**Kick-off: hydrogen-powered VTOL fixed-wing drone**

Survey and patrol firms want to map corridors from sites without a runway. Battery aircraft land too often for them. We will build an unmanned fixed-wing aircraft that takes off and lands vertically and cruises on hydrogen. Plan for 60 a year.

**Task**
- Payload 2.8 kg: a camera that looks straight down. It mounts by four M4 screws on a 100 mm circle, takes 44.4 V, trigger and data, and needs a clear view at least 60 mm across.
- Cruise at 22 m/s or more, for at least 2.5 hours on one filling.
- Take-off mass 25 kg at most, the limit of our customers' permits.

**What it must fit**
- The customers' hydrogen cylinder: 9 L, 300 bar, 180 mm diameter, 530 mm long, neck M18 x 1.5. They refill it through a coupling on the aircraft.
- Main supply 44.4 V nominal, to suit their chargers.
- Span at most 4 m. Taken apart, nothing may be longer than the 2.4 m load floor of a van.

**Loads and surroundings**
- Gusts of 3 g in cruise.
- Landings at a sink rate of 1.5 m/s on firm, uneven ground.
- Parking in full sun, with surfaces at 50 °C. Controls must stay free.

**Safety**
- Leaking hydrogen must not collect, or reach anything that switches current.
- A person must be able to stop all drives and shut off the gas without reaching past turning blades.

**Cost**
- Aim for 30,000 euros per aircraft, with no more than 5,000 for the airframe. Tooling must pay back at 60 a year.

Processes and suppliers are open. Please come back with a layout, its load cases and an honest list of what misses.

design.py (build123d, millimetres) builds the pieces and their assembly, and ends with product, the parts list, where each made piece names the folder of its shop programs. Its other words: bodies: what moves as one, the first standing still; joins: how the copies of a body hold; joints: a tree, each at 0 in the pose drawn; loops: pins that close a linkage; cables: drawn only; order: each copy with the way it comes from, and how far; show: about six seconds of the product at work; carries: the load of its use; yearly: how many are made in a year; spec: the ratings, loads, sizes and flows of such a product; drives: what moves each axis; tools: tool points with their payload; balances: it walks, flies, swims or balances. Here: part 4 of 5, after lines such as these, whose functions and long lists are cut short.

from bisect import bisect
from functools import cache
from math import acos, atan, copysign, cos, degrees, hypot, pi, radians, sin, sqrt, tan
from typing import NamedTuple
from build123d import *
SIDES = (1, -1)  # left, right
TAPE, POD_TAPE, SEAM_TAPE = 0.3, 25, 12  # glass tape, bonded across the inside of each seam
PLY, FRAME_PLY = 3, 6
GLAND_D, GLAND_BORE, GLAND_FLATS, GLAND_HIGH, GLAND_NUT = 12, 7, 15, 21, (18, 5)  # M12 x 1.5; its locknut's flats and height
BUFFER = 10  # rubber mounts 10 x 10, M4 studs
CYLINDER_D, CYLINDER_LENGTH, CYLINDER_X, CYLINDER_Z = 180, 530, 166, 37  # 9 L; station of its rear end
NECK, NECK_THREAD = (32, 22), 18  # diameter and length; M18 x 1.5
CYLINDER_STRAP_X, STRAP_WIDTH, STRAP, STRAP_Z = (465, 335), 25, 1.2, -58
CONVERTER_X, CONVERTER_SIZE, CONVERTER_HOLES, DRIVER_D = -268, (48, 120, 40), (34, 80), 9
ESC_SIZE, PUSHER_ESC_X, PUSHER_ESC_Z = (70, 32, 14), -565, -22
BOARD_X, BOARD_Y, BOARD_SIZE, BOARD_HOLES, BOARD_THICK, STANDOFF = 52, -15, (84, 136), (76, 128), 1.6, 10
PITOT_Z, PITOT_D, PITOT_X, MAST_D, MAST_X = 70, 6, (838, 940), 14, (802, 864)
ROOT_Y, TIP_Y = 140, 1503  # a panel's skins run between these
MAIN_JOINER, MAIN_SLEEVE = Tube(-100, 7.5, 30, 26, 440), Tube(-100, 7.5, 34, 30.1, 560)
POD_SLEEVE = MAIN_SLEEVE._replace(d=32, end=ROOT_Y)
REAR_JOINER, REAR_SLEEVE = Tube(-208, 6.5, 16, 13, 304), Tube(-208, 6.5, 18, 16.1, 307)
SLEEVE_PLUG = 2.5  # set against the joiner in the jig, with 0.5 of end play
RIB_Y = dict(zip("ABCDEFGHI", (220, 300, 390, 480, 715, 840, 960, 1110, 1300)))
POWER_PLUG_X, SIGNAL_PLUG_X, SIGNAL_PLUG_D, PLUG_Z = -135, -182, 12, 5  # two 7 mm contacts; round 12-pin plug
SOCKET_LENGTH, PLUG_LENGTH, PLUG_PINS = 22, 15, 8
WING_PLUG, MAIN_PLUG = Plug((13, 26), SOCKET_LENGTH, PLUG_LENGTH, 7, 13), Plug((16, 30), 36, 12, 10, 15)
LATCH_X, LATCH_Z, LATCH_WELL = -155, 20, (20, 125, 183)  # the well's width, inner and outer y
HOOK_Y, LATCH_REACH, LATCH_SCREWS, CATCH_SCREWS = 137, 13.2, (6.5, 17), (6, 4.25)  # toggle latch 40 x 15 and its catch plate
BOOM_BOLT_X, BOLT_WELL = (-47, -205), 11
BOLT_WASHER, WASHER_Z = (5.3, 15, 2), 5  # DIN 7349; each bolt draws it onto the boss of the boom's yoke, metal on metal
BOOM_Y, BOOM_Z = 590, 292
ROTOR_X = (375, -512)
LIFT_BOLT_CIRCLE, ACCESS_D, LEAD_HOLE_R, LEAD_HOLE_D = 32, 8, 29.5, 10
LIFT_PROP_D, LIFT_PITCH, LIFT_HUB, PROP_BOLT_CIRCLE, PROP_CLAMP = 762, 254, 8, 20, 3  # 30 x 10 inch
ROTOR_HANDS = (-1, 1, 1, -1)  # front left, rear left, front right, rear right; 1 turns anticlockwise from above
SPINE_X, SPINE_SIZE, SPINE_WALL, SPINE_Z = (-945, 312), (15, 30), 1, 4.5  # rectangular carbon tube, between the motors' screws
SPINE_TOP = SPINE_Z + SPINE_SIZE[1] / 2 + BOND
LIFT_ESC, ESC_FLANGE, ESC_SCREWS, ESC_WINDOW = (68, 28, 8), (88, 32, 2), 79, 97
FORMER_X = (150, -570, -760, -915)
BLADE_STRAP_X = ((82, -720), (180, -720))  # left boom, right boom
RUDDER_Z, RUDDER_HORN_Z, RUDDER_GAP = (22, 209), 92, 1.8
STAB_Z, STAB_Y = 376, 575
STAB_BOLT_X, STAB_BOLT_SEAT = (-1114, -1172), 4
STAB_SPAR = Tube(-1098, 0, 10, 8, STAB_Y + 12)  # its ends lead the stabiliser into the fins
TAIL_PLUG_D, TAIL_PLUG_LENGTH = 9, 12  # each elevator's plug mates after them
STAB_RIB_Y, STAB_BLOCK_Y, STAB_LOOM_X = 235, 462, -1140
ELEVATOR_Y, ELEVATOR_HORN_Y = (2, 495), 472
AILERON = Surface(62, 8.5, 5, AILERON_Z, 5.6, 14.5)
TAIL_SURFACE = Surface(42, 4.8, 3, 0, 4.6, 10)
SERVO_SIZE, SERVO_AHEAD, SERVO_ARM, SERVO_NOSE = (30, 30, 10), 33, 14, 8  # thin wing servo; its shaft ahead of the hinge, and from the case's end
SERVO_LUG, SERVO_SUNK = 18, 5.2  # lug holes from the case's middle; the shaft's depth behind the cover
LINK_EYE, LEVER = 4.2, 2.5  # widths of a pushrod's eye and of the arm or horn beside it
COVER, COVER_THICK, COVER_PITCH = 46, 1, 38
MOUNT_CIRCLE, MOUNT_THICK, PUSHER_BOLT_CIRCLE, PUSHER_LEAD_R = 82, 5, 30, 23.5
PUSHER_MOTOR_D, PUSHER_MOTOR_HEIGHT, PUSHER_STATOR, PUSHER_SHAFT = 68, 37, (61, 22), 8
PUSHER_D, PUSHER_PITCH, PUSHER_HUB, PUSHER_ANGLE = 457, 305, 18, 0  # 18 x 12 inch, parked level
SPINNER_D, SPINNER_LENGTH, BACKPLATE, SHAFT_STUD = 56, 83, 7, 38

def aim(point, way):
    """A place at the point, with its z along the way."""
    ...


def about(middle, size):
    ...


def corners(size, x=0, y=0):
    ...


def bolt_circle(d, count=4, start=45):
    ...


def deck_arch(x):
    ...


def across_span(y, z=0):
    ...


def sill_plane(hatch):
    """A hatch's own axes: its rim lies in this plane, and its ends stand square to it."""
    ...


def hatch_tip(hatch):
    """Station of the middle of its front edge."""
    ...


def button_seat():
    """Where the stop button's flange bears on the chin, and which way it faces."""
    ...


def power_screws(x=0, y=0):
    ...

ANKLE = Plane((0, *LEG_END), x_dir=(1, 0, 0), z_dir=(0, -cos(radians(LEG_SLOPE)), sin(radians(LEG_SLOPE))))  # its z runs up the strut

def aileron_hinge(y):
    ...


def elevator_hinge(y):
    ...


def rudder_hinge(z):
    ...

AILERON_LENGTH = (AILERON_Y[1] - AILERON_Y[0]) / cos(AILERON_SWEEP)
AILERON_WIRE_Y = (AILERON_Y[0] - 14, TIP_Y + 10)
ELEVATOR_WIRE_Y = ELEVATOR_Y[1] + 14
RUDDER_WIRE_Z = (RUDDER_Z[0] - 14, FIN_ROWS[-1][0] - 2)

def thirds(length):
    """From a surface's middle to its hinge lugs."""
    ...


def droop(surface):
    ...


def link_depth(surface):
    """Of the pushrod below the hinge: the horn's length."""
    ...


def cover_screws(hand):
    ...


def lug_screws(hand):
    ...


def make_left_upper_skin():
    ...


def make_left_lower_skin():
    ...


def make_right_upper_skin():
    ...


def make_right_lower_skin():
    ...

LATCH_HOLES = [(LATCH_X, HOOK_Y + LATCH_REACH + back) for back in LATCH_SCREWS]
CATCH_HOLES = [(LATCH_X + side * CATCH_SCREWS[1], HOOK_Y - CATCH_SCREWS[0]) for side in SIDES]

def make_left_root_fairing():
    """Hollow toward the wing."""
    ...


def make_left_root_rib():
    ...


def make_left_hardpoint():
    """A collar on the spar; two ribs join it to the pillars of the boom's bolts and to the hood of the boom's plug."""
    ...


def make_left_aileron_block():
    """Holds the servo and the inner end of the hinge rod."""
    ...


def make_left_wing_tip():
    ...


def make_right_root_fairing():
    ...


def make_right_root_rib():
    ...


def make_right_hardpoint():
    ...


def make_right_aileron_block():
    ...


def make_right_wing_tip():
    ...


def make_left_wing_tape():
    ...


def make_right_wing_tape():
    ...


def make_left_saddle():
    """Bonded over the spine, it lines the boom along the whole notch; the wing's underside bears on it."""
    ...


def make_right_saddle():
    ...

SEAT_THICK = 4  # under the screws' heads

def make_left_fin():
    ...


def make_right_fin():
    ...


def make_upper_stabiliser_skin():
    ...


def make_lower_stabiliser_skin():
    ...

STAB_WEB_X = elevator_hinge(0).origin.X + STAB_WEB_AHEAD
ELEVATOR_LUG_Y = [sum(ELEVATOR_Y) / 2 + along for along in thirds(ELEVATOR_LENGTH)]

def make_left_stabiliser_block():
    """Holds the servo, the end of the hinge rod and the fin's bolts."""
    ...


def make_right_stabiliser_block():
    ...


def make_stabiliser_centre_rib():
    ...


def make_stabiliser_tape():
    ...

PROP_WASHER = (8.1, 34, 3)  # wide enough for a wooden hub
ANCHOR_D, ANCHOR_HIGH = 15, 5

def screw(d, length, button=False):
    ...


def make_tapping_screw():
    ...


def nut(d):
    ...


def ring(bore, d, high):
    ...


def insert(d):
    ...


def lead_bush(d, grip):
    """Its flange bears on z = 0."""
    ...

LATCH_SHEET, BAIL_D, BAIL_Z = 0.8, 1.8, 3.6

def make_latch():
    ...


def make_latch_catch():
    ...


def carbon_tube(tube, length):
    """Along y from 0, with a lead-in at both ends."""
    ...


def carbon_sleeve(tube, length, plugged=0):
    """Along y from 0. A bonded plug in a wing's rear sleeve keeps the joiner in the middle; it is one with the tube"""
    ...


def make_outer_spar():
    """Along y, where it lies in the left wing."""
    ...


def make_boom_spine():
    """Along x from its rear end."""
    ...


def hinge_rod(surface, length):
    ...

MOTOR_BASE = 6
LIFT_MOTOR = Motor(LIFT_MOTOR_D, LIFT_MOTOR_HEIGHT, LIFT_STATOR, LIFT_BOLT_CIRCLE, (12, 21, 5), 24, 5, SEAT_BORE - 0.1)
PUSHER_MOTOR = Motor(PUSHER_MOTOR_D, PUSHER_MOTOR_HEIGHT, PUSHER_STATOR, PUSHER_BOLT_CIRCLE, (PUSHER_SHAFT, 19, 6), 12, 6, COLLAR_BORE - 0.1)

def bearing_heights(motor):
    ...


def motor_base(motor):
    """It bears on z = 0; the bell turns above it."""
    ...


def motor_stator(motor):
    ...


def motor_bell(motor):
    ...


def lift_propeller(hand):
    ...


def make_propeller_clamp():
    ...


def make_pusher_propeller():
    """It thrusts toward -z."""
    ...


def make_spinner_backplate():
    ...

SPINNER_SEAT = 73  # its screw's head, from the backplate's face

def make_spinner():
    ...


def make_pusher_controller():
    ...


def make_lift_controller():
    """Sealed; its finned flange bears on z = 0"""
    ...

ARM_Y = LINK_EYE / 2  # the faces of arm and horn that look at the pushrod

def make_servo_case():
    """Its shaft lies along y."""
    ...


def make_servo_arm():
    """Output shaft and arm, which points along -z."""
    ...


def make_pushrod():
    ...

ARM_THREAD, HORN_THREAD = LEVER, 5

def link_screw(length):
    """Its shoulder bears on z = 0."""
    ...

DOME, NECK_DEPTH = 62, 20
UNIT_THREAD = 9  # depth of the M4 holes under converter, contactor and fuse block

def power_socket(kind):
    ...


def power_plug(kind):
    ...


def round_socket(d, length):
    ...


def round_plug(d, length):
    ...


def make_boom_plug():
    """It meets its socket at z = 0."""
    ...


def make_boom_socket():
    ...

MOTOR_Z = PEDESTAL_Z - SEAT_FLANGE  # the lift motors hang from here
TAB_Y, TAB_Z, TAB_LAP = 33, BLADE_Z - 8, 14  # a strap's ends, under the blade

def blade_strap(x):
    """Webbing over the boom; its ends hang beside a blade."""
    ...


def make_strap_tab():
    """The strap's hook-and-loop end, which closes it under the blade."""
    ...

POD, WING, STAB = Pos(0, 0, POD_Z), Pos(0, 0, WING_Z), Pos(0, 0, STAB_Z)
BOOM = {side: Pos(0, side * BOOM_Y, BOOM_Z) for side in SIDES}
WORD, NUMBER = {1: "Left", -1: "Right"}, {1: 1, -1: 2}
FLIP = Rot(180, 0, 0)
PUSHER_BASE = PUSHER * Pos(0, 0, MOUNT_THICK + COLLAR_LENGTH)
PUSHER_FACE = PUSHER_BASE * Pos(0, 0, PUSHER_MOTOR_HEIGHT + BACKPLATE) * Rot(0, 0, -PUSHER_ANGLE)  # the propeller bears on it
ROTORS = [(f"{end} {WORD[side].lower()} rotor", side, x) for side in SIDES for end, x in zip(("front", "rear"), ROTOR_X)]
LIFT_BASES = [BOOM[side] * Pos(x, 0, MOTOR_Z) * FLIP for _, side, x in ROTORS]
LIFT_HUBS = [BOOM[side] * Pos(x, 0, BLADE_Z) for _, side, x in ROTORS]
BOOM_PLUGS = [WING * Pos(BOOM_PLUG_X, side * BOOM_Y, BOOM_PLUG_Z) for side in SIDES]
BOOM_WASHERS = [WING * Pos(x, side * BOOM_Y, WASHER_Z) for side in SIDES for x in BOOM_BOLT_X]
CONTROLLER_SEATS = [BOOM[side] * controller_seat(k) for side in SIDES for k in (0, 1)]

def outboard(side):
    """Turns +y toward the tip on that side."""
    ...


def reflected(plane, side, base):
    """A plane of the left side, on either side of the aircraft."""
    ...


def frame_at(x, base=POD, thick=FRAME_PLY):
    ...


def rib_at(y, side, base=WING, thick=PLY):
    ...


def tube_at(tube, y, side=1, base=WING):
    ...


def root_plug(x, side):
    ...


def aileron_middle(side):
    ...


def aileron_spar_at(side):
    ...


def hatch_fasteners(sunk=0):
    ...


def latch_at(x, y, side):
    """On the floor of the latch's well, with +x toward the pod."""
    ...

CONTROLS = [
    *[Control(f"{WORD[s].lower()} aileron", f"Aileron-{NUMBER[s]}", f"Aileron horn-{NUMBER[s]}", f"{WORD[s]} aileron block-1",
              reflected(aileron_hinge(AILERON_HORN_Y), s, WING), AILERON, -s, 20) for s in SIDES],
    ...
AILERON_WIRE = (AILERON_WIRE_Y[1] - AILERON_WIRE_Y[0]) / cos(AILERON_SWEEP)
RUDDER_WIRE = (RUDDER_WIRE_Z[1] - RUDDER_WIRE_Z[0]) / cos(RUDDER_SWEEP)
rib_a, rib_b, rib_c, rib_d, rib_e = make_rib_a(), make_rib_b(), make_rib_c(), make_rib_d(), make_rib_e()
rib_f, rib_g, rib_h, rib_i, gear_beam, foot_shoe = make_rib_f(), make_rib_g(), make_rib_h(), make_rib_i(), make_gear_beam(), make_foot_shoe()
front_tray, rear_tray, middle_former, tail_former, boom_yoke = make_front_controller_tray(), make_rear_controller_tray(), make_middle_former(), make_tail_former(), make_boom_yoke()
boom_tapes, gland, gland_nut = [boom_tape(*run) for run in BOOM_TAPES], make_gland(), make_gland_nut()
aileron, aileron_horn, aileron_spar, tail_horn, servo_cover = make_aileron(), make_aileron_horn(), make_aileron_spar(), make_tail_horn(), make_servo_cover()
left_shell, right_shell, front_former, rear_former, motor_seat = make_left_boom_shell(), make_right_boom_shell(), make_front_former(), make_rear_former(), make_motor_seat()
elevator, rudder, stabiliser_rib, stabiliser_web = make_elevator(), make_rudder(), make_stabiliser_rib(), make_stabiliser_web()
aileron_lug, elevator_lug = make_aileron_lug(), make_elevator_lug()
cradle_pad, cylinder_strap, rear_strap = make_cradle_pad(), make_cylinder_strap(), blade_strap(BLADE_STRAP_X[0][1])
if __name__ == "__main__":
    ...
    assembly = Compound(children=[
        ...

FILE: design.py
        PUSHER_BASE * motor_bell(PUSHER_MOTOR),  # Pusher motor bell-1
        PUSHER_FACE * Pos(0, 0, -BACKPLATE) * make_spinner_backplate(),  # Spinner backplate-1
        PUSHER_FACE * Pos(0, 0, PUSHER_HUB / 2) * make_pusher_propeller(),  # Pusher propeller-1
        PUSHER_FACE * Pos(0, 0, PUSHER_HUB) * ring(*PROP_WASHER),  # Propeller washer-1
        PUSHER_FACE * Pos(0, 0, PUSHER_HUB + PROP_WASHER[2]) * nut(8),  # Propeller nut-1
        PUSHER_FACE * make_spinner(),  # Spinner-1
        PUSHER_FACE * Pos(0, 0, SPINNER_SEAT) * screw(4, 50),  # Spinner screw, thread lock-1
        POD * Pos(PUSHER_ESC_X, 0, PUSHER_ESC_Z) * make_pusher_controller(),  # Pusher controller-1

        tube_at(POD_SLEEVE, -ROOT_Y) * carbon_sleeve(POD_SLEEVE, 2 * ROOT_Y),  # Main pod sleeve-1
        tube_at(REAR_SLEEVE, -ROOT_Y) * carbon_sleeve(REAR_SLEEVE, 2 * ROOT_Y),  # Rear pod sleeve-1
        tube_at(MAIN_JOINER, -MAIN_JOINER.end) * carbon_tube(MAIN_JOINER, 2 * MAIN_JOINER.end),  # Main joiner-1
        tube_at(REAR_JOINER, -REAR_JOINER.end) * carbon_tube(REAR_JOINER, 2 * REAR_JOINER.end),  # Rear joiner-1
        WING * make_left_root_fairing(),  # Left root fairing-1
        WING * make_right_root_fairing(),  # Right root fairing-1
        *[root_plug(POWER_PLUG_X, side) * Rot(0, 90, 0) * power_socket(WING_PLUG) for side in SIDES],  # Power socket
        *[root_plug(SIGNAL_PLUG_X, side) * round_socket(SIGNAL_PLUG_D, SOCKET_LENGTH) for side in SIDES],  # Signal socket
        *[latch_at(LATCH_X, HOOK_Y, side) * make_latch_catch() for side in SIDES],  # Latch catch
        *[latch_at(*at, side) * Pos(0, 0, LATCH_SHEET) * make_tapping_screw() for side in SIDES for at in CATCH_HOLES],  # Catch screw

        WING * make_left_upper_skin(),  # Left upper skin-1
        WING * make_left_lower_skin(),  # Left lower skin-1
        WING * make_right_upper_skin(),  # Right upper skin-1
        WING * make_right_lower_skin(),  # Right lower skin-1
        WING * make_left_wing_tape(),  # Left wing tape-1
        WING * make_right_wing_tape(),  # Right wing tape-1
        WING * make_left_root_rib(),  # Left root rib-1
        WING * make_right_root_rib(),  # Right root rib-1
        WING * make_left_hardpoint(),  # Left hardpoint-1
        WING * make_right_hardpoint(),  # Right hardpoint-1
        WING * make_left_aileron_block(),  # Left aileron block-1
        WING * make_right_aileron_block(),  # Right aileron block-1
        WING * make_left_wing_tip(),  # Left wing tip-1
        WING * make_right_wing_tip(),  # Right wing tip-1
        *[rib_at(RIB_Y["A"], side) * rib_a for side in SIDES],  # Rib A
        *[rib_at(RIB_Y["B"], side) * rib_b for side in SIDES],  # Rib B
        *[rib_at(RIB_Y["C"], side) * rib_c for side in SIDES],  # Rib C
        *[rib_at(RIB_Y["D"], side) * rib_d for side in SIDES],  # Rib D
        *[rib_at(RIB_Y["E"], side) * rib_e for side in SIDES],  # Rib E
        *[rib_at(RIB_Y["F"], side) * rib_f for side in SIDES],  # Rib F
        *[rib_at(RIB_Y["G"], side) * rib_g for side in SIDES],  # Rib G
        *[rib_at(RIB_Y["H"], side) * rib_h for side in SIDES],  # Rib H
        *[rib_at(RIB_Y["I"], side) * rib_i for side in SIDES],  # Rib I
        *[aileron_spar_at(side) * aileron_spar for side in SIDES],  # Aileron spar
        *[tube_at(MAIN_SLEEVE, ROOT_Y, side) * carbon_sleeve(MAIN_SLEEVE, MAIN_SLEEVE.end - ROOT_Y) for side in SIDES],  # Main wing sleeve
        *[tube_at(REAR_SLEEVE, ROOT_Y, side) * carbon_sleeve(REAR_SLEEVE, REAR_SLEEVE.end - ROOT_Y, SLEEVE_PLUG) for side in SIDES],  # Rear wing sleeve
        *[tube_at(MAIN_SLEEVE, 0, side) * make_outer_spar() for side in SIDES],  # Outer spar
        *[root_plug(POWER_PLUG_X, side) * Rot(0, 90, 0) * power_plug(WING_PLUG) for side in SIDES],  # Power plug
        *[root_plug(SIGNAL_PLUG_X, side) * round_plug(SIGNAL_PLUG_D, PLUG_LENGTH) for side in SIDES],  # Signal plug
        *[latch_at(LATCH_X, HOOK_Y + LATCH_REACH, side) * make_latch() for side in SIDES],  # Wing latch
        *[latch_at(*at, side) * Pos(0, 0, LATCH_SHEET) * make_tapping_screw() for side in SIDES for at in LATCH_HOLES],  # Latch screw
        *[aileron_middle(side) * Rot(0, -droop(AILERON), 0) * aileron for side in SIDES],  # Aileron
        *[aileron_middle(side) * across_span(y + PLY / 2).location * aileron_lug for side in SIDES for y in thirds(AILERON_LENGTH)],  # Aileron lug
        *[reflected(aileron_hinge(AILERON_WIRE_Y[0]), side, WING) * outboard(side) * hinge_rod(AILERON, AILERON_WIRE) for side in SIDES],  # Aileron hinge rod

        *[BOOM[side] * left_shell for side in SIDES],  # Left boom shell
        *[BOOM[side] * right_shell for side in SIDES],  # Right boom shell
        BOOM[1] * make_left_saddle(),  # Left saddle-1
        BOOM[-1] * make_right_saddle(),  # Right saddle-1
        *[BOOM[side] * boom_tapes[0] for side in SIDES],  # Front top tape
        *[BOOM[side] * boom_tapes[1] for side in SIDES],  # Rear top tape
        *[BOOM[side] * boom_tapes[2] for side in SIDES],  # Front bottom tape
        *[BOOM[side] * boom_tapes[3] for side in SIDES],  # Rear bottom tape
        *[BOOM[side] * Pos(SPINE_X[0], 0, SPINE_Z) * make_boom_spine() for side in SIDES],  # Boom spine
        *[BOOM[side] * Pos(x, 0, SPINE_TOP) * boom_yoke for side in SIDES for x in BOOM_BOLT_X],  # Boom yoke
        *[place * ring(*BOLT_WASHER) for place in BOOM_WASHERS],  # Boom washer
        *[place * Pos(0, 0, BOLT_WASHER[2]) * screw(5, 12) for place in BOOM_WASHERS],  # Boom bolt
        *[place * make_boom_socket() for place in BOOM_PLUGS],  # Boom socket
        *[place * make_boom_plug() for place in BOOM_PLUGS],  # Boom plug
        *[frame_at(FORMER_X[0], BOOM[side], PLY) * front_former for side in SIDES],  # Front former
        *[frame_at(FORMER_X[1], BOOM[side], PLY) * rear_former for side in SIDES],  # Rear former
        *[frame_at(FORMER_X[2], BOOM[side], PLY) * middle_former for side in SIDES],  # Middle former
        *[frame_at(FORMER_X[3], BOOM[side], PLY) * tail_former for side in SIDES],  # Tail former
        *[BOOM[side] * front_tray for side in SIDES],  # Front controller tray
        *[BOOM[side] * rear_tray for side in SIDES],  # Rear controller tray
        *[place * make_lift_controller() for place in CONTROLLER_SEATS],  # Lift controller
        *[place * Pos(x, 0, 0) * FLIP * insert(3) for place in CONTROLLER_SEATS for x in about(0, ESC_SCREWS)],  # Tray insert
        *[place * Pos(x, 0, -ESC_FLANGE[2]) * FLIP * screw(3, 8, True) for place in CONTROLLER_SEATS for x in about(0, ESC_SCREWS)],  # Tray screw
        *[place * FLIP * motor_seat for place in LIFT_BASES],  # Motor seat
        *[BOOM[side] * Pos(x - end * LEAD_HOLE_R, 0, MOTOR_Z + SEAT_THICK) * lead_bush(LEAD_HOLE_D, SEAT_THICK) for side in SIDES for end, x in zip(SIDES, ROTOR_X)],  # Lift lead bush
        *[place * FLIP * Pos(*at, SEAT_THICK) * screw(4, 10) for place in LIFT_BASES for at in bolt_circle(LIFT_BOLT_CIRCLE)],  # Lift motor screw
        *[place * motor_base(LIFT_MOTOR) for place in LIFT_BASES],  # Lift motor base
        *[place * motor_stator(LIFT_MOTOR) for place in LIFT_BASES],  # Lift motor stator
        *[place * Pos(0, 0, z) * ring(*LIFT_MOTOR.bearing) for place in LIFT_BASES for z in bearing_heights(LIFT_MOTOR)],  # Lift motor bearing
        *[place * motor_bell(LIFT_MOTOR) for place in LIFT_BASES],  # Lift motor bell
        *[place * lift_propeller(-1) for place, hand in zip(LIFT_HUBS, ROTOR_HANDS) if hand < 0],  # Clockwise propeller
        *[place * lift_propeller(1) for place, hand in zip(LIFT_HUBS, ROTOR_HANDS) if hand > 0],  # Anticlockwise propeller
        *[place * FLIP * Pos(0, 0, LIFT_HUB / 2) * make_propeller_clamp() for place in LIFT_HUBS],  # Propeller clamp
        *[place * FLIP * Pos(*at, LIFT_HUB / 2 + PROP_CLAMP) * screw(3, 16) for place in LIFT_HUBS for at in bolt_circle(PROP_BOLT_CIRCLE)],  # Propeller screw
        BOOM[1] * Pos(BLADE_STRAP_X[0][0], 0, 0) * blade_strap(BLADE_STRAP_X[0][0]),  # Front left blade strap-1
        BOOM[-1] * Pos(BLADE_STRAP_X[1][0], 0, 0) * blade_strap(BLADE_STRAP_X[1][0]),  # Front right blade strap-1
        *[BOOM[side] * Pos(xs[1], 0, 0) * rear_strap for side, xs in zip(SIDES, BLADE_STRAP_X)],  # Rear blade strap
        *[BOOM[side] * Pos(x, 0, 0) * make_strap_tab() for side, xs in zip(SIDES, BLADE_STRAP_X) for x in xs],  # Strap tab

        BOOM[1] * make_left_fin(),  # Left fin-1
        BOOM[-1] * make_right_fin(),  # Right fin-1
        *[BOOM[side] * rudder_hinge(sum(RUDDER_Z) / 2).location * rudder for side in SIDES],  # Rudder
        *[BOOM[side] * rudder_hinge(RUDDER_WIRE_Z[1]).location * hinge_rod(TAIL_SURFACE, RUDDER_WIRE) for side in SIDES],  # Rudder hinge rod
        STAB * make_upper_stabiliser_skin(),  # Upper stabiliser skin-1
        STAB * make_lower_stabiliser_skin(),  # Lower stabiliser skin-1
        STAB * make_stabiliser_tape(),  # Stabiliser tape-1
        *[STAB * Pos(STAB_LOOM_X, side * STAB_Y, 0) * outboard(-side) * round_socket(TAIL_PLUG_D, TAIL_PLUG_LENGTH) for side in SIDES],  # Tail socket
        *[STAB * Pos(STAB_LOOM_X, side * STAB_Y, 0) * outboard(-side) * round_plug(TAIL_PLUG_D, TAIL_PLUG_LENGTH) for side in SIDES],  # Tail plug
        STAB * make_left_stabiliser_block(),  # Left stabiliser block-1
        STAB * make_right_stabiliser_block(),  # Right stabiliser block-1
        rib_at(-PLY / 2, 1, STAB) * make_stabiliser_centre_rib(),  # Stabiliser centre rib-1
        *[rib_at(STAB_RIB_Y, side, STAB) * stabiliser_rib for side in SIDES],  # Stabiliser rib
        *[STAB * Rot(90 - 90 * side, 0, 0) * Plane.YZ.offset(STAB_WEB_X).location * stabiliser_web for side in SIDES],  # Stabiliser web
        tube_at(STAB_SPAR, -STAB_SPAR.end, 1, STAB) * carbon_tube(STAB_SPAR, 2 * STAB_SPAR.end),  # Stabiliser spar-1
        *[STAB * elevator_hinge(side * sum(ELEVATOR_Y) / 2).location * elevator for side in SIDES],  # Elevator
        *[STAB * elevator_hinge(side * y).location * across_span(PLY / 2).location * elevator_lug for side in SIDES for y in ELEVATOR_LUG_Y],  # Elevator lug
        STAB * elevator_hinge(-ELEVATOR_WIRE_Y).location * hinge_rod(TAIL_SURFACE, 2 * ELEVATOR_WIRE_Y),  # Elevator hinge rod-1
        *[STAB * aim((x, side * STAB_Y, 0), (0, side, 0)) * insert(4) for side in SIDES for x in STAB_BOLT_X],  # Stabiliser insert
        *[STAB * aim((x, side * (BOOM_Y + STAB_BOLT_SEAT), 0), (0, side, 0)) * screw(4, 25) for side in SIDES for x in STAB_BOLT_X],  # Stabiliser bolt

        *[c.shaft * Rot(90 - 90 * c.hand, 0, 0) * make_servo_case() for c in CONTROLS],  # Servo
        *[c.shaft * outboard(c.hand) * make_servo_arm() for c in CONTROLS],  # Servo arm
        *[place * make_tapping_screw() for c in CONTROLS for place in c.sunk(lug_screws, SERVO_SUNK - 0.75)],  # Servo screw
        *[c.hinge * Pos(0, 0, -c.surface.cover - COVER_THICK / 2) * Rot(90 - 90 * c.hand, 0, 0) * Pos(0, 0, -COVER_THICK / 2) * servo_cover for c in CONTROLS],  # Servo cover
        *[place * make_tapping_screw() for c in CONTROLS for place in c.sunk(cover_screws, -COVER_THICK)],  # Cover screw
        *[c.hinge * Pos(0, c.hand * (ARM_Y + LEVER / 2), 0) * aileron_horn for c in CONTROLS[:2]],  # Aileron horn
        *[c.hinge * Pos(0, c.hand * (ARM_Y + LEVER / 2), 0) * tail_horn for c in CONTROLS[2:]],  # Tail horn
        *[c.link(0) * make_pushrod() for c in CONTROLS],  # Pushrod
        *[c.link(SERVO_AHEAD, ARM_Y) * Rot(90 * c.hand, 0, 0) * link_screw(ARM_THREAD) for c in CONTROLS],  # Arm screw
        *[c.link(0, ARM_Y) * Rot(90 * c.hand, 0, 0) * link_screw(HORN_THREAD) for c in CONTROLS],  # Horn screw
        *[c.link(0, ARM_Y + LEVER) * Rot(-90 * c.hand, 0, 0) * nut(2) for c in CONTROLS],  # Horn nut
    ])


# ================================================================ Pieces

def made(material, finish, *names):
    return {name: {"folder": name.lower().replace(" ", "_"), "material": material, "finish": finish} for name in names}


def standard(what, *names):
    return {name: {"bought": what} for name in names}


def unit(what, material, finish, grams, *names, **more):
    return {name: {"bought": what, "material": material, "finish": finish, "grams": grams, **more} for name in names}


def thread(d, start, end, male=False):
    return {"male": male, "d": d, "pitch": {2: 0.4, 3: 0.5, 4: 0.7, 8: 1.25, GLAND_D: 1.5, NECK_THREAD: 1.5}[d], "from": list(start), "to": list(end)}


def tapped(d, spots, first, last):
    return [thread(d, (*at, first), (*at, last)) for at in spots]


def handed(*names):
    return [f"{WORD[side]} {name}" for name in names for side in SIDES]


def carbon(tube, length, name):
    grams = round(pi / 4 * (tube.d ** 2 - tube.bore ** 2) * length * 0.00155)
    return unit(f"roll-wrapped carbon tube {tube.d} x {tube.bore}, {length} long", "carbon fibre", "black plastic", grams, name)


def tape(width, grams, *names):
    return unit(f"glass tape {width}, wetted with epoxy", "glass fibre and epoxy", "#cfd8c4 plastic", grams, *names, flexible=True)


WHITE = "#e6ebe4 paint"
GLAND_UNIT = "cable gland M12 x 1.5, cable 3 to 6.5 mm, nylon, IP68"
LIFT_UNIT = "brushless outrunner motor 7413, 110 KV, 12S, 60 A peak, sensorless"
PUSHER_UNIT = "brushless outrunner motor 6122, 190 KV, 12S, 60 A peak, with built-in angle sensor"
SERVO_UNIT = "digital wing servo 30 x 30 x 10, steel gears, potentiometer, 7.4 V, 1.1 N m"
MOUNT_UNIT = "rubber buffer mount 10 x 10 M4, two studs 10 mm"
STRAP_UNIT = "hook-and-loop blade strap 25"
BATTERY_UNIT = "hard-case LiPo battery 12S, 44.4 V, 10 Ah, 30 C, with built-in plug, 250 A fuse, protection and thermistor"
SHAFT_END = PUSHER_MOTOR_HEIGHT + SHAFT_STUD
FORMERS = [f"{place} former" for place in ("Front", "Rear", "Middle", "Tail")]
TAPES = [f"{end} {seam} tape" for seam in ("top", "bottom") for end in ("Front", "Rear")]
PIECES = {
    **made("PC", WHITE, "Pod tub", "Pod deck", "Front hatch", "Rear hatch", *handed("upper skin", "lower skin", "boom shell"),
           "Upper stabiliser skin", "Lower stabiliser skin", "Aileron", "Elevator", "Rudder"),
    **made("PA12", WHITE, "Firewall", "Pitot mast", "Payload door", "Battery door", "Foot shoe", *handed("root fairing", "wing tip", "fin")),
    **made("PA12", "#d8d8d0 plastic", "Front hatch lug", "Rear hatch lug", "Front hatch tongue", "Rear hatch tongue", "Cooling duct",
           "Neck seat", "Front controller tray", "Rear controller tray", *handed("root rib", "hardpoint", "aileron block", "saddle", "stabiliser block")),
    **made("PA12", "black plastic", "Aileron horn", "Tail horn"),
    **made("plywood", "birch", "Nose frame", "Front cradle", "Rear cradle", "Front frame", "Rear frame", "Tail frame", "Gear floor", "Bay floor", "Rear floor", "Side web",
           "Avionics tray", "Nose shelf", "Power shelf", "Neck frame", "Gear beam", "Longeron", "Payload plate", *[f"Rib {letter}" for letter in RIB_Y], "Aileron spar",
           *FORMERS, "Stabiliser centre rib", "Stabiliser rib", "Stabiliser web", "Aileron lug", "Elevator lug"),
    **made("aluminium 7075-T6", WHITE, "Front leg", "Rear leg"),
    **made("aluminium 7075-T6", "black anodised", "Gear plate"),
    **made("aluminium 5052-H32", "black anodised", "Pusher mount"),
    **made("aluminium 6061-T6", "black anodised", "Motor seat", "Boom yoke"),
    **made("phenolic laminate", "#d9c27c plastic", "Pusher collar"),
    **made("phenolic laminate", "black plastic", "Servo cover"),
    **made("acrylic", "clear", "Camera window"),
    **made("foam", "black", "Exhaust baffle"),
    **made("FR4", "green", "Power board"),

    # Machine screws and studs without a lock nut go in with medium thread lock; hatch screws and tapping screws go in dry, as it attacks plastics.
    **standard("INSERT M3x6", "Hatch insert", "Tray insert"),
    **standard("INSERT M4x8", "Firewall insert", "Stabiliser insert", "Door insert"),
    **standard("ISO7380 M3x6", "Standoff screw", "Board screw"),
    **standard("ISO7380 M3x8", "Hatch screw", "Tray screw"),
    **standard("ISO7380 M4x10", "Converter screw"),
    **standard("ISO7380 M4x12", "Shelf screw"),
    **standard("ISO10642 M5x20", "Leg screw"),
    **standard("ISO4762 M3x16", "Propeller screw"),
    **standard("ISO4762 M4x10", "Lift motor screw"),
    **standard("ISO4762 M4x12", "Mount screw"),
    **standard("ISO4762 M4x20", "Door screw"),
    **standard("ISO4762 M4x25", "Stabiliser bolt"),
    **standard("ISO4762 M4x45", "Pusher motor screw"),
    **standard("ISO4762 M4x50", "Spinner screw, thread lock"),
    **standard("ISO4762 M5x12", "Boom bolt"),
    **standard("TAPPING 2.2x6.5", "Catch screw", "Latch screw", "Servo screw", "Cover screw"),
    **standard("ISO10511 M2", "Horn nut"),
    **standard("ISO10511 M4", "Mount nut"),
    **standard("ISO7040 M8", "Propeller nut"),
    **standard("FOOT 30x3", "Foot pad"),
    **unit("propeller washer 8 x 34 x 3", "aluminium 7075", "aluminium", 7, "Propeller washer"),
    **unit("washer DIN 7349 M5", "stainless steel 304", "stainless steel", 2.4, "Boom washer"),
    **unit(GLAND_UNIT, "PA6", "light grey plastic", 3.9, "Gland", threads=[thread(GLAND_D, (0, 0, 0), (0, 0, -PLY - GLAND_NUT[1]), male=True)]),
    **unit(GLAND_UNIT, "PA6", "light grey plastic", 1, "Gland nut", threads=tapped(GLAND_D, [(0, 0)], -PLY, -PLY - GLAND_NUT[1])),
    **unit("bonding nut M4 on a round base 15", "mild steel", "zinc steel", 2.2, "Anchor nut", threads=[thread(4, (0, 0, 0), (0, 0, ANCHOR_HIGH))]),
    **unit("brass spacer M3 x 10, tapped through", "brass", "brass", 1.8, "Standoff",
           threads=[thread(3, (0, 0, z), (0, 0, STANDOFF / 2)) for z in (0, STANDOFF)]),
    **unit(MOUNT_UNIT, "rubber, 55 shore a", "black", 0.7, "Rubber mount", flexible=True),
    **unit(MOUNT_UNIT, "zinc steel", "zinc steel", 1.5, "Lower mount stud", "Upper mount stud", threads=[thread(4, (0, 0, 0), (0, 0, -BUFFER), True)]),
    **unit("nylon snap bush grommet for a 10 hole", "PA6", "black plastic", 0.2, "Lift lead bush"),
    **unit("nylon snap bush grommet for a 10 hole, long", "PA6", "black plastic", 0.2, "Pusher lead bush"),
    **unit("toggle latch 40 x 15, wire bail, 200 N", "stainless steel 304", "stainless steel", 5.4, "Wing latch"),
    **unit("catch plate for toggle latch 40", "stainless steel 304", "stainless steel", 1, "Latch catch"),
    **unit("shoulder screw 3 x 4.2, M2 x 2.5", "stainless steel 304", "stainless steel", 0.5, "Arm screw", threads=[thread(2, (0, 0, 0), (0, 0, -ARM_THREAD), True)]),
    **unit("shoulder screw 3 x 4.2, M2 x 5", "stainless steel 304", "stainless steel", 0.6, "Horn screw", threads=[thread(2, (0, 0, 0), (0, 0, -HORN_THREAD), True)]),
    **unit("pushrod M2 with two eyes, 33 between centres", "steel and PA6", "black plastic", 2, "Pushrod"),

    **carbon(MAIN_JOINER, 2 * MAIN_JOINER.end, "Main joiner"),
    **carbon(REAR_JOINER, 2 * REAR_JOINER.end, "Rear joiner"),
    **carbon(POD_SLEEVE, 2 * ROOT_Y, "Main pod sleeve"),
    **carbon(REAR_SLEEVE, 2 * ROOT_Y, "Rear pod sleeve"),
    **carbon(MAIN_SLEEVE, MAIN_SLEEVE.end - ROOT_Y, "Main wing sleeve"),
    **carbon(REAR_SLEEVE, REAR_SLEEVE.end - ROOT_Y, "Rear wing sleeve"),
    **unit("roll-wrapped tapered carbon tube 30 to 10, wall 1.5, 1067 long", "carbon fibre", "black plastic", 159, "Outer spar"),
    **unit("roll-wrapped rectangular carbon tube 30 x 15 x 1, 1257 long", "carbon fibre", "black plastic", 164, "Boom spine"),
    **carbon(STAB_SPAR, 2 * STAB_SPAR.end, "Stabiliser spar"),
    **unit("carbon rod 5", "carbon fibre", "black plastic", 22, "Aileron hinge rod"),
    **unit("carbon rod 3, 1018 long", "carbon fibre", "black plastic", 11, "Elevator hinge rod"),
    **unit("carbon rod 3, 240 long", "carbon fibre", "black plastic", 2.6, "Rudder hinge rod"),
    **tape(POD_TAPE, 19, *handed("pod tape")),
    **tape(SEAM_TAPE, 9, *handed("wing tape")),
    **tape(SEAM_TAPE, 3, "Stabiliser tape", *TAPES),

    **unit(LIFT_UNIT, "aluminium 7075", "black anodised", 44, "Lift motor base", threads=tapped(4, bolt_circle(LIFT_BOLT_CIRCLE), 0, MOTOR_BASE)),
    **unit(LIFT_UNIT, "copper on silicon steel", "copper", 220, "Lift motor stator"),
    **unit(LIFT_UNIT, "bearing steel", "steel", 6, "Lift motor bearing"),
    **unit(LIFT_UNIT, "aluminium and steel", "black anodised", 124, "Lift motor bell", threads=tapped(3, bolt_circle(PROP_BOLT_CIRCLE), LIFT_MOTOR.high, LIFT_MOTOR.high - LIFT_MOTOR.lid)),
    **unit(PUSHER_UNIT, "aluminium 7075", "black anodised", 40, "Pusher motor base", threads=tapped(4, bolt_circle(PUSHER_BOLT_CIRCLE), 0, MOTOR_BASE)),
    **unit(PUSHER_UNIT, "copper on silicon steel", "copper", 300, "Pusher motor stator"),
    **unit(PUSHER_UNIT, "bearing steel", "steel", 7, "Pusher motor bearing"),
    **unit(PUSHER_UNIT, "aluminium and steel", "black anodised", 166, "Pusher motor bell",
           threads=[thread(8, (0, 0, SHAFT_END - 16), (0, 0, SHAFT_END), True), thread(4, (0, 0, SHAFT_END), (0, 0, SHAFT_END - 10))]),
    **unit("carbon propeller 30 x 10 inch, clockwise", "carbon fibre", "black paint", 105, "Clockwise propeller"),
    **unit("carbon propeller 30 x 10 inch, anticlockwise", "carbon fibre", "black paint", 105, "Anticlockwise propeller"),
    **unit("propeller clamp plate, 4 x M3 on 20", "aluminium 7075", "black anodised", 5, "Propeller clamp"),
    **unit("wooden pusher propeller 18 x 12 inch", "beech", "#e3b27c paint", 62, "Pusher propeller"),
    **unit("aluminium spinner 56", "aluminium 6061-T6", "polished aluminium", 36, "Spinner"),
    **unit("knurled backplate for spinner 56, bore 8", "aluminium 6061-T6", "polished aluminium", 30, "Spinner backplate"),
    **unit("brushless motor controller 12S, 80 A, with electric brake, angle sensor input and blade parking", "aluminium and epoxy", "black anodised", 75, "Pusher controller"),
    **unit("sealed brushless motor controller 12S, 80 A, with electric brake and finned flange", "aluminium and epoxy", "aluminium", 80, "Lift controller"),
    **unit(SERVO_UNIT, "aluminium", "black anodised", 25, "Servo"),
    **unit(SERVO_UNIT, "aluminium and steel", "black anodised", 2, "Servo arm", threads=[thread(2, (0, ARM_Y, -SERVO_ARM), (0, ARM_Y + LEVER, -SERVO_ARM))]),

    **unit("hydrogen cylinder 9 L, 300 bar, carbon on aluminium, M18 x 1.5, filled", "carbon fibre", "#26282b paint", 3900, "Hydrogen cylinder",
           threads=[thread(NECK_THREAD, (CYLINDER_LENGTH, 0, 0), (CYLINDER_LENGTH - NECK_DEPTH - 4, 0, 0))]),
    **unit("hydrogen regulator 300 to 0.5 bar with transducer, relief valve, thermal relief, quick coupling and 12 V shut-off solenoid", "aluminium 6061-T6", "aluminium", 250, "Gas regulator",
           threads=[thread(NECK_THREAD, (0, 0, 0), (-NECK_DEPTH, 0, 0), True)]),
    **unit("air-cooled fuel cell module 1200 W, 28 to 46 V, with fans, purge valve, controller and 12 V start input", "graphite and aluminium", "dark grey paint", 2000, "Fuel cell"),
    **unit("one-way DC/DC converter 1200 W, to 49.8 V, input current limit and enable on CAN, with fan", "aluminium", "black anodised", 460, "Converter",
           threads=tapped(4, corners(CONVERTER_HOLES), 0, UNIT_THREAD)),
    **unit(BATTERY_UNIT, "lithium polymer", "#2b4f9e plastic", 2700, "Battery"),
    **unit(BATTERY_UNIT, "PA6 and brass", "black plastic", 20, "Main plug"),
    **unit("solid-state contactor 60 V, 200 A, 400 A peak, with precharge and current sensor", "aluminium and epoxy", "black anodised", 110, "Contactor",
           threads=tapped(4, power_screws(), 0, UNIT_THREAD)),
    **unit("covered fuse block 58 V, two feeds and minus bar, with fuses 2 x 100 A, 50 A, 40 A and 10 A", "PA6 and copper", "black plastic", 95, "Fuse block",
           threads=tapped(4, power_screws(), 0, UNIT_THREAD)),
    **unit("sealed hydrogen sensor 12 V 0.5 W, its 5 A contact opens at 1% by volume", "PA6 and FR4", "black plastic", 15, "Hydrogen sensor"),
    **unit("self-adhesive EPDM tape 6 x 3", "rubber EPDM", "black", 3, "Cradle pad"),
    **unit("cam buckle strap 25", "polyester webbing", "black fabric", 40, "Cylinder strap", flexible=True),
    **unit("hook-and-loop battery strap 25", "nylon webbing", "black fabric", 10, "Battery strap", flexible=True),
    **unit("autopilot with three inertial sensors and barometer, 5 V 3 W", "aluminium and FR4", "#e07b1f plastic", 75, "Autopilot"),
    **unit("data radio 900 MHz with aerial, 5 V 4 W", "aluminium and FR4", "black anodised", 55, "Data radio"),
    **unit("radio stop receiver 2.4 GHz, 5 V 0.3 W, latching contact 60 V 2 A that opens only on command, with two-button hand-held transmitter", "ABS and FR4", "black plastic", 25, "Stop receiver"),
    **unit("GNSS receiver with compass, CAN, 5 V 0.6 W", "ABS and FR4", "black plastic", 45, "GNSS receiver"),
    **unit("differential airspeed sensor, CAN, 5 V 0.1 W", "ABS and FR4", "black plastic", 8, "Airspeed sensor"),
    **unit("pitot-static tube 6 with two nipples", "aluminium 6061-T6", WHITE, 7, "Pitot tube"),
    **unit("sealed safety stop push button 16, latching, normally closed, 60 V 2 A", "PA6", "red plastic", 10, "Safety button"),
    **unit("socket with two 7 mm contacts, 150 A", "PA6 and brass", "yellow plastic", 14, "Power socket"),
    **unit("plug with two 7 mm contacts, 150 A", "PA6 and brass", "yellow plastic", 12, "Power plug"),

    **unit("anti-spark blind-mate battery socket, 10 mm contacts and signal pins, 180 A, 400 A peak", "PA6 and brass", "black plastic", 34, "Main socket"),
    **unit("round 12-pin socket, 5 A", "brass", "nickel", 7, "Signal socket", "Payload socket"),
    **unit("round 12-pin plug, 5 A", "brass", "nickel", 7, "Signal plug"),
    **unit("blind-mate socket, two 7 mm contacts 150 A and 9 signal pins 5 A", "PA6 and brass", "black plastic", 20, "Boom socket"),
    **unit("blind-mate plug, two 7 mm contacts 150 A and 9 signal pins 5 A", "PA6 and brass", "black plastic", 20, "Boom plug"),
    **unit("round 3-pin socket, 5 A", "PA6 and brass", "black plastic", 2, "Tail socket"),
    **unit("round 3-pin plug, 5 A", "PA6 and brass", "black plastic", 2, "Tail plug"),
    **unit(STRAP_UNIT, "nylon webbing", "#e0342b fabric", 7, "Front left blade strap", "Front right blade strap", "Rear blade strap", flexible=True),
    **unit(STRAP_UNIT, "nylon webbing", "#e0342b fabric", 2, "Strap tab", flexible=True),
    **unit("pitot cover with streamer", "silicone and webbing", "#c8202c fabric", 6, "Pitot cover", flexible=True),
}


def copies(name, first=1, count=1):
    return [f"{name}-{k}" for k in range(first, first + count)]


def share(name, k, count):
    """The copies that belong to the k-th of several like units."""
    return copies(name, (k - 1) * count + 1, count)


def spot(place, *point):
    return [round(v, 3) for v in (place * Pos(*point or (0, 0, 0))).position]


def way(place, *direction):
    return [round(v, 5) for v in (place * Pos(*direction)).position - place.position]


# ================================================================ Joins

def glued(piece, *others):
    return [[piece, other, "glue"] for other in others]


SIDE_WEBS, CRADLES, BAY_FRAMES = copies("Side web", 1, 2), ["Front cradle-1", "Rear cradle-1"], ["Front frame-1", "Rear frame-1"]
POD_SLEEVES = ["Main pod sleeve-1", "Rear pod sleeve-1"]
FRAMES = ["Nose frame-1", "Neck frame-1", *CRADLES, *BAY_FRAMES, "Tail frame-1", "Firewall-1"]


def wing_joins(side):
    k, word = NUMBER[side], WORD[side]
    ribs = [f"Rib {letter}-{k}" for letter in RIB_Y]
    fairing, root, hardpoint, block, tip = (f"{word} {name}-1" for name in ("root fairing", "root rib", "hardpoint", "aileron block", "wing tip"))
    return [
        *[join for lug in share("Aileron lug", k, 2) for join in glued(lug, f"Aileron spar-{k}", f"Aileron hinge rod-{k}")],
        *glued(fairing, "Pod deck-1", *POD_SLEEVES, f"Power socket-{k}", f"Signal socket-{k}"),
        *[join for skin in ("upper", "lower") for join in glued(f"{word} {skin} skin-1", root, hardpoint, block, tip, f"Aileron spar-{k}", f"{word} wing tape-1", *ribs)],
        *glued(f"{word} upper skin-1", f"{word} lower skin-1"),
        *glued(f"Main wing sleeve-{k}", root, *ribs[:4]),
        *glued(f"Rear wing sleeve-{k}", root, *ribs[:2]),
        *glued(f"Outer spar-{k}", f"Main wing sleeve-{k}", hardpoint, *ribs[4:], tip),
        *glued(hardpoint, f"Boom plug-{k}", *share("Boom washer", k, 2)),
        *glued(root, f"Power plug-{k}", f"Signal plug-{k}"),
        *glued(f"Aileron hinge rod-{k}", block, tip)]


def boom_joins(side):
    k, word = NUMBER[side], WORD[side]
    formers, trays, saddle, fin = [f"{name}-{k}" for name in FORMERS], [f"{end} controller tray-{k}" for end in ("Front", "Rear")], f"{word} saddle-1", f"{word} fin-1"
    return [
        *[join for shell in handed("boom shell") for join in glued(f"{shell}-{k}", saddle, fin, *formers, *trays, *share("Motor seat", k, 2), *[f"{name}-{k}" for name in TAPES])],
        *glued(f"Left boom shell-{k}", f"Right boom shell-{k}"),
        *glued(f"Boom spine-{k}", saddle, *formers, *trays, *share("Boom yoke", k, 2)),
        *glued(saddle, f"Boom socket-{k}", *share("Boom yoke", k, 2)),
        *[[copy, tray, "press"] for m, tray in enumerate(trays, 2 * k - 1) for copy in share("Tray insert", m, 2)],
        *glued(fin, f"Rudder hinge rod-{k}", f"Tail socket-{k}"),
        *glued(f"{word} stabiliser block-1", f"Tail plug-{k}"),
        *[[copy, f"{word} stabiliser block-1", "press"] for copy in share("Stabiliser insert", k, 2)]]


STAB_BLOCKS = [f"{name}-1" for name in handed("stabiliser block")]
STAB_RIBS = ["Stabiliser centre rib-1", *copies("Stabiliser rib", 1, 2)]
JOINS = [
    *glued("Pod tub-1", "Pod deck-1", "Cooling duct-1", "Safety button-1", *FRAMES),
    *glued("Pod deck-1", "Nose frame-1", *BAY_FRAMES, "Firewall-1", "Rear hatch lug-1", "Pitot mast-1"),
    *[join for name in handed("pod tape") for join in glued(f"{name}-1", "Pod tub-1", "Pod deck-1")],
    *glued("Front frame-1", "Front hatch lug-1", "Hydrogen sensor-1"),
    *glued("Power shelf-1", "Front frame-1", SIDE_WEBS[0], "Main socket-1"),
    *glued("Neck frame-1", "Neck seat-1"),
    *[join for beam in copies("Gear beam", 1, 2) for join in glued(beam, "Gear floor-1", *CRADLES)],
    *glued("Front hatch-1", "Front hatch tongue-1"),
    *glued("Rear hatch-1", "Rear hatch tongue-1"),
    *glued("Gear floor-1", *CRADLES),
    *glued("Bay floor-1", *BAY_FRAMES, *SIDE_WEBS, "Payload socket-1", *copies("Anchor nut", 1, 8)),
    *glued("Rear floor-1", "Rear frame-1", "Tail frame-1", *copies("Anchor nut", 9, 4)),
    *glued("Payload door-1", "Camera window-1"),
    *glued("Tail frame-1", "Pusher controller-1"),
    *glued("Fuel cell-1", "Exhaust baffle-1"),
    *[join for web in SIDE_WEBS for join in glued(web, *BAY_FRAMES, *POD_SLEEVES, "Avionics tray-1")],
    *[join for beam in copies("Longeron", 1, 2) for join in glued(beam, *CRADLES, "Nose frame-1", "Neck frame-1", "Front frame-1")],
    *glued("Avionics tray-1", "Autopilot-1", "Data radio-1", "Stop receiver-1"),
    *glued("Nose shelf-1", "Nose frame-1", "GNSS receiver-1", "Airspeed sensor-1"),
    *glued("Pitot mast-1", "Pitot tube-1"),
    *[[cradle, pad, "glue"] for cradle, pad in zip(CRADLES, copies("Cradle pad", 1, 2))],
    *[join for k, leg in enumerate(copies("Front leg", 1, 2) + copies("Rear leg", 1, 2), 1) for join in glued(f"Foot shoe-{k}", leg, f"Foot pad-{k}")],
    *[[strap, other, "tie"] for strap in copies("Cylinder strap", 1, 2) for other in ("Hydrogen cylinder-1", *copies("Gear beam", 1, 2))],
    *[["Battery strap-1", other, "tie"] for other in ("Battery-1", "Battery door-1")],
    ["Main plug-1", "Main socket-1", "press"],
    *[[copy, "Payload door-1", "press"] for copy in copies("Door insert", 1, 4)],
    *[[bush, "Pusher mount-1", "press"] for bush in copies("Pusher lead bush", 1, 2)],
    *[[bush, seat, "press"] for bush, seat in zip(copies("Lift lead bush", 1, 4), copies("Motor seat", 1, 4))],
    *[[copy, f"{end} hatch lug-1", "press"] for k, end in ((1, "Front"), (2, "Rear")) for copy in share("Hatch insert", k, 2)],
    *[[copy, "Firewall-1", "press"] for copy in copies("Firewall insert", 1, 4)],
    *[join for side in SIDES for join in wing_joins(side) + boom_joins(side)],
    *[join for skin in ("Upper", "Lower") for join in glued(f"{skin} stabiliser skin-1", *STAB_BLOCKS, *STAB_RIBS, *copies("Stabiliser web", 1, 2), "Stabiliser tape-1")],
    *glued("Upper stabiliser skin-1", "Lower stabiliser skin-1"),
    *glued("Stabiliser spar-1", *STAB_BLOCKS, *STAB_RIBS),
    *glued("Elevator hinge rod-1", *STAB_BLOCKS, STAB_RIBS[0], *copies("Elevator lug", 1, 4)),
    *[join for k in NUMBER.values() for join in glued(f"Stabiliser web-{k}", *share("Elevator lug", k, 2))],
    *[[c.copy, c.horn, "glue"] for c in CONTROLS]]

# ================================================================ Motion

PROPELLERS = [f"{'Anticlockwise' if hand > 0 else 'Clockwise'} propeller-{ROTOR_HANDS[:k + 1].count(hand)}" for k, hand in enumerate(ROTOR_HANDS)]
STRAPS = dict(zip((name.replace("rotor", "strap") for name, _, _ in ROTORS), ("Front left blade strap-1", "Rear blade strap-1", "Front right blade strap-1", "Rear blade strap-2")))
STRAP_PLACES = [BOOM[side] * Pos(x, 0, 0) for side, xs in zip(SIDES, BLADE_STRAP_X) for x in xs]
TAB_OPEN, STRAP_LIFT, COVER_PULL = 180, 230, 60
PUSHER_PARTS = ["Spinner backplate-1", "Pusher propeller-1", "Propeller washer-1", "Propeller nut-1", "Spinner-1", "Spinner screw, thread lock-1"]


def hinge(name, place, axis, on="airframe", **more):
    return {"name": name, "type": "hinge", "on": on, "moves": name, "at": spot(place), "axis": way(place, *axis), **more}


def taken_off(name, at, axis, travel, **more):
    return {"name": name, "type": "slide", "on": "airframe", "moves": name, "at": at, "axis": axis, "range": [0, travel], "loose": True, **more}


BODIES = {
    "airframe": ["Pod tub-1"],
    **{name: [f"Lift motor bell-{k}", PROPELLERS[k - 1], f"Propeller clamp-{k}", *share("Propeller screw", k, 4)] for k, (name, _, _) in enumerate(ROTORS, 1)},
    "pusher": ["Pusher motor bell-1", *PUSHER_PARTS],
    **{c.name: [c.copy, c.horn, f"Horn screw-{k}", f"Horn nut-{k}"] for k, c in enumerate(CONTROLS, 1)},
    **{f"{c.name} servo": [f"Servo arm-{k}", f"Arm screw-{k}"] for k, c in enumerate(CONTROLS, 1)},
    **{f"{c.name} pushrod": [f"Pushrod-{k}"] for k, c in enumerate(CONTROLS, 1)},
    **{name: [copy] for name, copy in STRAPS.items()},
    **{f"{name} tab": [f"Strap tab-{k}"] for k, name in enumerate(STRAPS, 1)},
    "pitot cover": ["Pitot cover-1"]}
JOINTS = [
    *[hinge(name, place, (0, 0, hand), after={f"{strap} tab": TAB_OPEN, strap: STRAP_LIFT}) for (name, _, _), place, hand, strap in zip(ROTORS, LIFT_HUBS, ROTOR_HANDS, STRAPS)],
    hinge("pusher", PUSHER_FACE, (0, 0, -1)),
    *[hinge(c.name, c.hinge, (0, 1, 0), range=[-c.throw, c.throw]) for c in CONTROLS],
    *[hinge(f"{c.name} servo", c.shaft, (0, 1, 0)) for c in CONTROLS],
    *[hinge(f"{c.name} pushrod", c.link(0), (0, 1, 0), c.name) for c in CONTROLS],
    # The soft blade straps are peeled open and unwrapped before flight
    *[taken_off(name, spot(place), [0, 0, 1], STRAP_LIFT, after={f"{name} tab": TAB_OPEN}) for name, place in zip(STRAPS, STRAP_PLACES)],
    *[hinge(f"{name} tab", place * Pos(0, -TAB_Y - STRAP, TAB_Z), (-1, 0, 0), name, range=[0, TAB_OPEN], holds_by=[f"Strap tab-{k}", STRAPS[name]])
      for k, (name, place) in enumerate(zip(STRAPS, STRAP_PLACES), 1)],
    taken_off("pitot cover", spot(POD, PITOT_X[1], 0, PITOT_Z), [1, 0, 0], COVER_PULL)]
LOOPS = [{"between": [f"{c.name} pushrod", f"{c.name} servo"], "at": spot(c.link(SERVO_AHEAD)), "axis": way(c.hinge, 0, 1, 0)} for c in CONTROLS]

SERVO_RATED, SERVO_PEAK, SERVO_SPEED = 0.6, 1.1, 400
DRIVES = [
    *[{"joint": name, "by": [f"Lift motor stator-{k}", f"Lift motor bell-{k}"], "rated": 2.4, "peak": 5, "speed": 4000 * 6} for k, (name, _, _) in enumerate(ROTORS, 1)],
    {"joint": "pusher", "by": ["Pusher motor stator-1", "Pusher motor bell-1"], "rated": 1.6, "peak": 3, "speed": 7000 * 6},
    # A servo's torque and speed are given at the surface that it turns through its pushrod.
    *[{"joint": c.name, "by": [f"Servo-{k}", f"Servo arm-{k}"], "rated": round(SERVO_RATED * gain, 1), "peak": round(SERVO_PEAK * gain, 1), "speed": round(SERVO_SPEED / gain, -1)}
      for k, c in enumerate(CONTROLS, 1) for gain in [link_depth(c.surface) / SERVO_ARM]]]


def flying(lift, pusher, roll=0, pitch=0, yaw=0):
    """Turns of the rotors and of the pusher; the surfaces as shares of their throw."""
    shares = (roll, -roll, pitch, pitch, yaw, -yaw)
    return {**{name: 360 * lift for name, _, _ in ROTORS}, "pusher": 360 * pusher, **{c.name: c.throw * part for c, part in zip(CONTROLS, shares)}}


SHOW = [
    {"move": {f"{name} tab": TAB_OPEN for name in STRAPS}, "seconds": 0.4},
    {"move": {**{name: STRAP_LIFT for name in STRAPS}, "pitot cover": COVER_PULL}, "seconds": 0.5},
    {"move": flying(4, 0), "seconds": 1.6, "steady": True},
    {"move": flying(7, 3, pitch=1), "seconds": 1.2, "steady": True},
    {"move": flying(8, 6, roll=1, yaw=1), "seconds": 1.1, "steady": True},
    {"move": flying(8, 10, roll=-1, pitch=-1, yaw=-1), "seconds": 1.4, "steady": True},
    {"move": flying(8, 12), "seconds": 0.7, "steady": True}]

# ================================================================ Order of assembly
# Sleeves, yokes and the plugs at root, boom and tail are bonded with both sides mated in a jig; here each is put on its own side
# Pins through the boom's access holes clock each motor seat while its glue sets.
# The cylinder's straps are threaded through the gear beams before the cylinder goes in, and closed over it.
# Leads and hoses are laid before each shell is closed; they have no steps of their own

UP, DOWN, FORE, AFT = [0, 0, 1], [0, 0, -1], [1, 0, 0], [-1, 0, 0]


def put(names, direction, travel):
    return {"put": [names] if isinstance(names, str) else names, "from": direction, "travel": travel}


def led(names, *path, **more):
    return {"put": [names] if isinstance(names, str) else names, "path": list(path), **more}


def group(name, first, *steps):
    return {"group": name, "steps": [{"put": [first] if isinstance(first, str) else first}, *steps]}


def mounts(first):
    return [f"{name}-{k}" for k in range(first, first + 4) for name in ("Lower mount stud", "Rubber mount", "Upper mount stud")]


def motor_parts(name, k):
    return [f"{name} motor base-{k}", f"{name} motor stator-{k}", *share(f"{name} motor bearing", k, 2), f"{name} motor bell-{k}"]


def servo_steps(k):
    c = CONTROLS[k - 1]
    out, beside = way(c.hinge, 0, 0, -1), way(c.hinge, 0, -c.hand, 0)
    return [put([f"Servo-{k}", f"Servo arm-{k}"], out, 40), put(share("Servo screw", k, 2), out, 20), put(f"Servo cover-{k}", out, 30), put(share("Cover screw", k, 4), out, 20),
            put(f"Pushrod-{k}", out, 20), put([f"Arm screw-{k}", f"Horn screw-{k}"], beside, 15), put(f"Horn nut-{k}", way(c.hinge, 0, c.hand, 0), 10)]


def surface_group(k):
    c = CONTROLS[k - 1]
    return group(c.name, c.copy, put(c.horn, way(c.hinge, 0, 0, -1), 20))


def hatch_steps(end, hatch, k, angle):
    pivot = {"at": spot(POD, hatch_tip(hatch), 0, deck_arch(hatch_tip(hatch))[2]), "axis": [0, 1, 0], "angle": angle}
    return [group(f"{end.lower()} hatch", f"{end} hatch-1", put(f"{end} hatch tongue-1", DOWN, 90)),
            led(f"@{end.lower()} hatch", way(sill_plane(hatch).location, -14, 0, 0), [0, 0, 120], turn=pivot),
            *[put(copy, way(place, 0, 0, 1), 20) for copy, place in zip(share("Hatch screw", k, 2), hatch_fasteners()[2 * k - 2:])]]


def lug_group(end, k):
    return group(f"{end.lower()} lug", f"{end} hatch lug-1", *[put(copy, way(place, 0, 0, 1), 15) for copy, place in zip(share("Hatch insert", k, 2), hatch_fasteners()[2 * k - 2:])])


def root_steps(side):
    k, out = NUMBER[side], [0, side, 0]
    return [put(f"{WORD[side]} root fairing-1", out, 60), put([f"Power socket-{k}", f"Signal socket-{k}"], out, 40), put(f"Latch catch-{k}", UP, 30), put(share("Catch screw", k, 2), UP, 30),
            *[put(f"{end} leg-{k}", out, 150) for end in ("Front", "Rear")], put([f"Foot shoe-{k}", f"Foot shoe-{k + 2}"], way(outboard(side) * ANKLE.location, 0, 0, -1), 20)]


def wing_steps(side):
    k, word, out, inward = NUMBER[side], WORD[side], [0, side, 0], [0, -side, 0]
    along, behind = way(CONTROLS[k - 1].hinge, 0, -side, 0), way(CONTROLS[k - 1].hinge, -1, 0, 0)
    return [
        surface_group(k),
        group(f"hung aileron {k}", f"Aileron spar-{k}", put(share("Aileron lug", k, 2), behind, 15), put(f"@{word.lower()} aileron", behind, 30),
              put(f"Aileron hinge rod-{k}", along, 750), put(f"{word} aileron block-1", along, 60)),
        group(f"hardpoint {k}", f"{word} hardpoint-1", put(share("Boom washer", k, 2), UP, 30), put(f"Boom plug-{k}", DOWN, 40)),
        group(f"wing {k}", f"{word} root rib-1",
              put([f"Main wing sleeve-{k}", f"Rear wing sleeve-{k}"], out, 30), put([f"Power plug-{k}", f"Signal plug-{k}"], inward, 30),
              *[put(f"Rib {letter}-{k}", out, MAIN_SLEEVE.end + 10 - y) for letter, y in RIB_Y.items() if y < BOOM_Y],
              put(f"Outer spar-{k}", out, 140), put(f"@hardpoint {k}", out, TIP_Y + 50 - BOOM_Y),
              *[put(f"Rib {letter}-{k}", out, TIP_Y + 20 - y) for letter, y in RIB_Y.items() if y > BOOM_Y],
              put(f"{word} wing tip-1", out, 40), led(f"@hung aileron {k}", [round(14 * v, 3) for v in along], [-140, 0, 0]),
              put(f"{word} wing tape-1", FORE, 20), put(f"{word} lower skin-1", DOWN, 70), put(f"{word} upper skin-1", UP, 70), *servo_steps(k),
              put(f"@boom {k}", DOWN, 60), put(share("Boom bolt", k, 2), UP, 60))]


def rigging_steps(side):
    k = NUMBER[side]
    return [put(f"@wing {k}", [0, side, 0], 330), led(f"Wing latch-{k}", [0, -1.9 * side, 0], [0, 0, 30]), put(share("Latch screw", k, 2), UP, 30)]


def boom_steps(side):
    k, word, port = NUMBER[side], WORD[side], [0, 1, 0]
    rudder, motors = CONTROLS[k + 3], (2 * k - 1, 2 * k)
    below = {m: way(CONTROLLER_SEATS[m - 1], 0, 0, -1) for m in motors}
    return [
        surface_group(k + 4),
        group(f"fin {k}", f"{word} fin-1", put(f"@{rudder.name}", AFT, 90), put(f"Rudder hinge rod-{k}", way(rudder.hinge, 0, -side, 0), 260),
              put(f"Tail socket-{k}", [0, -side, 0], 30), *servo_steps(k + 4)),
        group(f"spine {k}", f"Boom spine-{k}", put(f"{word} saddle-1", UP, 60), put([*share("Boom yoke", k, 2), f"Boom socket-{k}"], UP, 50),
              put([f"{name}-{k}" for name in (*FORMERS, "Front controller tray", "Rear controller tray")], DOWN, 60), *[put(share("Tray insert", m, 2), below[m], 15) for m in motors]),
        *[group(f"seat {m}", f"Motor seat-{m}", put(f"Lift lead bush-{m}", UP, 15)) for m in motors],
        group(f"boom {k}", f"Right boom shell-{k}",
              put([f"{name}-{k}" for name in TAPES], port, 30), put(f"@spine {k}", port, 90), put(f"Left boom shell-{k}", port, 70),
              *[put(f"@seat {m}", DOWN, 30) for m in motors], put(f"@fin {k}", AFT, 60),
              *[step for m in motors for step in (put(f"Lift controller-{m}", below[m], 30), put(share("Tray screw", m, 2), below[m], 20),
                                                  put(motor_parts("Lift", m), DOWN, 40), put(share("Lift motor screw", m, 4), UP, 100))])]


def stab_side(side):
    k = NUMBER[side]
    return [put(f"Stabiliser rib-{k}", [0, side, 0], 340), put(f"Stabiliser web-{k}", UP, 30), put(share("Elevator lug", k, 2), AFT, 15), put(f"Elevator-{k}", AFT, 30)]


def stab_end(side):
    return [put(f"{WORD[side]} stabiliser block-1", [0, side, 0], 140), put([*share("Stabiliser insert", NUMBER[side], 2), f"Tail plug-{NUMBER[side]}"], [0, side, 0], 20)]


ORDER = [
    group("nose", "Nose frame-1", put("Nose shelf-1", FORE, 20), put(["GNSS receiver-1", "Airspeed sensor-1"], UP, 30)),
    group("cradle", "Gear floor-1", put("Gear plate-1", UP, 30), put(copies("Gear beam", 1, 2), UP, 30), put("Front cradle-1", FORE, 20), put("Rear cradle-1", AFT, 20),
          put(copies("Cradle pad", 1, 2), UP, 160)),
    group("shelf", "Power shelf-1", put(["Main socket-1", "Contactor-1", "Fuse block-1"], UP, 30), put(copies("Shelf screw", 1, 4), DOWN, 20)),
    group("battery", "Battery door-1", put(["Battery-1", "Main plug-1"], UP, 40), {"put": ["Battery strap-1"], "in_place": "tied"}),
    group("tray", "Avionics tray-1", put([*copies("Standoff", 1, 4), "Autopilot-1", "Data radio-1"], DOWN, 40), put(copies("Standoff screw", 1, 4), UP, 20), put("Stop receiver-1", UP, 30),
          put("Power board-1", DOWN, 40), put(copies("Board screw", 1, 4), DOWN, 20)),
    group("door", "Payload door-1", put([*copies("Door insert", 1, 4), "Camera window-1"], UP, 30), put(mounts(1), UP, 30), put("Payload plate-1", UP, 30), put(copies("Mount nut", 1, 4), UP, 20)),
    group("bay", "Bay floor-1", put([*copies("Anchor nut", 1, 8), "Payload socket-1", "Converter-1"], UP, 50), put(copies("Converter screw", 1, 4), DOWN, 20),
          put(SIDE_WEBS[0], UP, 30), put("@shelf", [0, -1, 0], 20), put(SIDE_WEBS[1], UP, 30), put("Front frame-1", FORE, 20), put(copies("Gland", 1, 4), FORE, 20), put(copies("Gland nut", 1, 4), AFT, 20),
          put("Rear frame-1", AFT, 80), put("Rear floor-1", AFT, 20), put("Tail frame-1", AFT, 20), put("Pusher controller-1", AFT, 30),
          put(copies("Anchor nut", 9, 4), DOWN, 15), put(mounts(5), UP, 30), put("Gear plate-2", [0, 1, 0], 180), put("@tray", UP, 80), put("Hydrogen sensor-1", FORE, 20)),
    lug_group("Front", 1), lug_group("Rear", 2),
    group("deck", "Pod deck-1", put("@rear lug", DOWN, 90), put("Pitot mast-1", UP, 30), put("Pitot tube-1", FORE, 40)),
    group("pusher motor", "Pusher mount-1", put(copies("Pusher lead bush", 1, 2), FORE, 15), put("Pusher collar-1", AFT, 20), put(motor_parts("Pusher", 1), AFT, 30), put(copies("Pusher motor screw", 1, 4), FORE, 60)),
    {"put": ["Pod tub-1"]},
    put("Safety button-1", way(aim(*button_seat()), 0, 0, 1), 30), put(["Cooling duct-1", "Left pod tape-1", "Right pod tape-1"], UP, 120),
    put("@bay", UP, 120), put("@cradle", UP, 120), put("Neck frame-1", UP, 120), put("Neck seat-1", UP, 80), put("@nose", UP, 120), put("Firewall-1", UP, 70),
    put(copies("Longeron", 1, 2), UP, 120), put("@deck", UP, 200), led("@front lug", [5, 0, 0], [0, 0, 40]), put(copies("Firewall insert", 1, 4), AFT, 20),
    put(POD_SLEEVES, [0, 1, 0], 300), *[step for side in SIDES for step in root_steps(side)],
    put(copies("Leg screw", 1, 8), UP, 260), put(copies("Foot pad", 1, 4), DOWN, 10),
    put("@pusher motor", AFT, 30), put(copies("Mount screw", 1, 4), AFT, 100),
    group("fuel cell", "Fuel cell-1", put("Exhaust baffle-1", AFT, 50)),
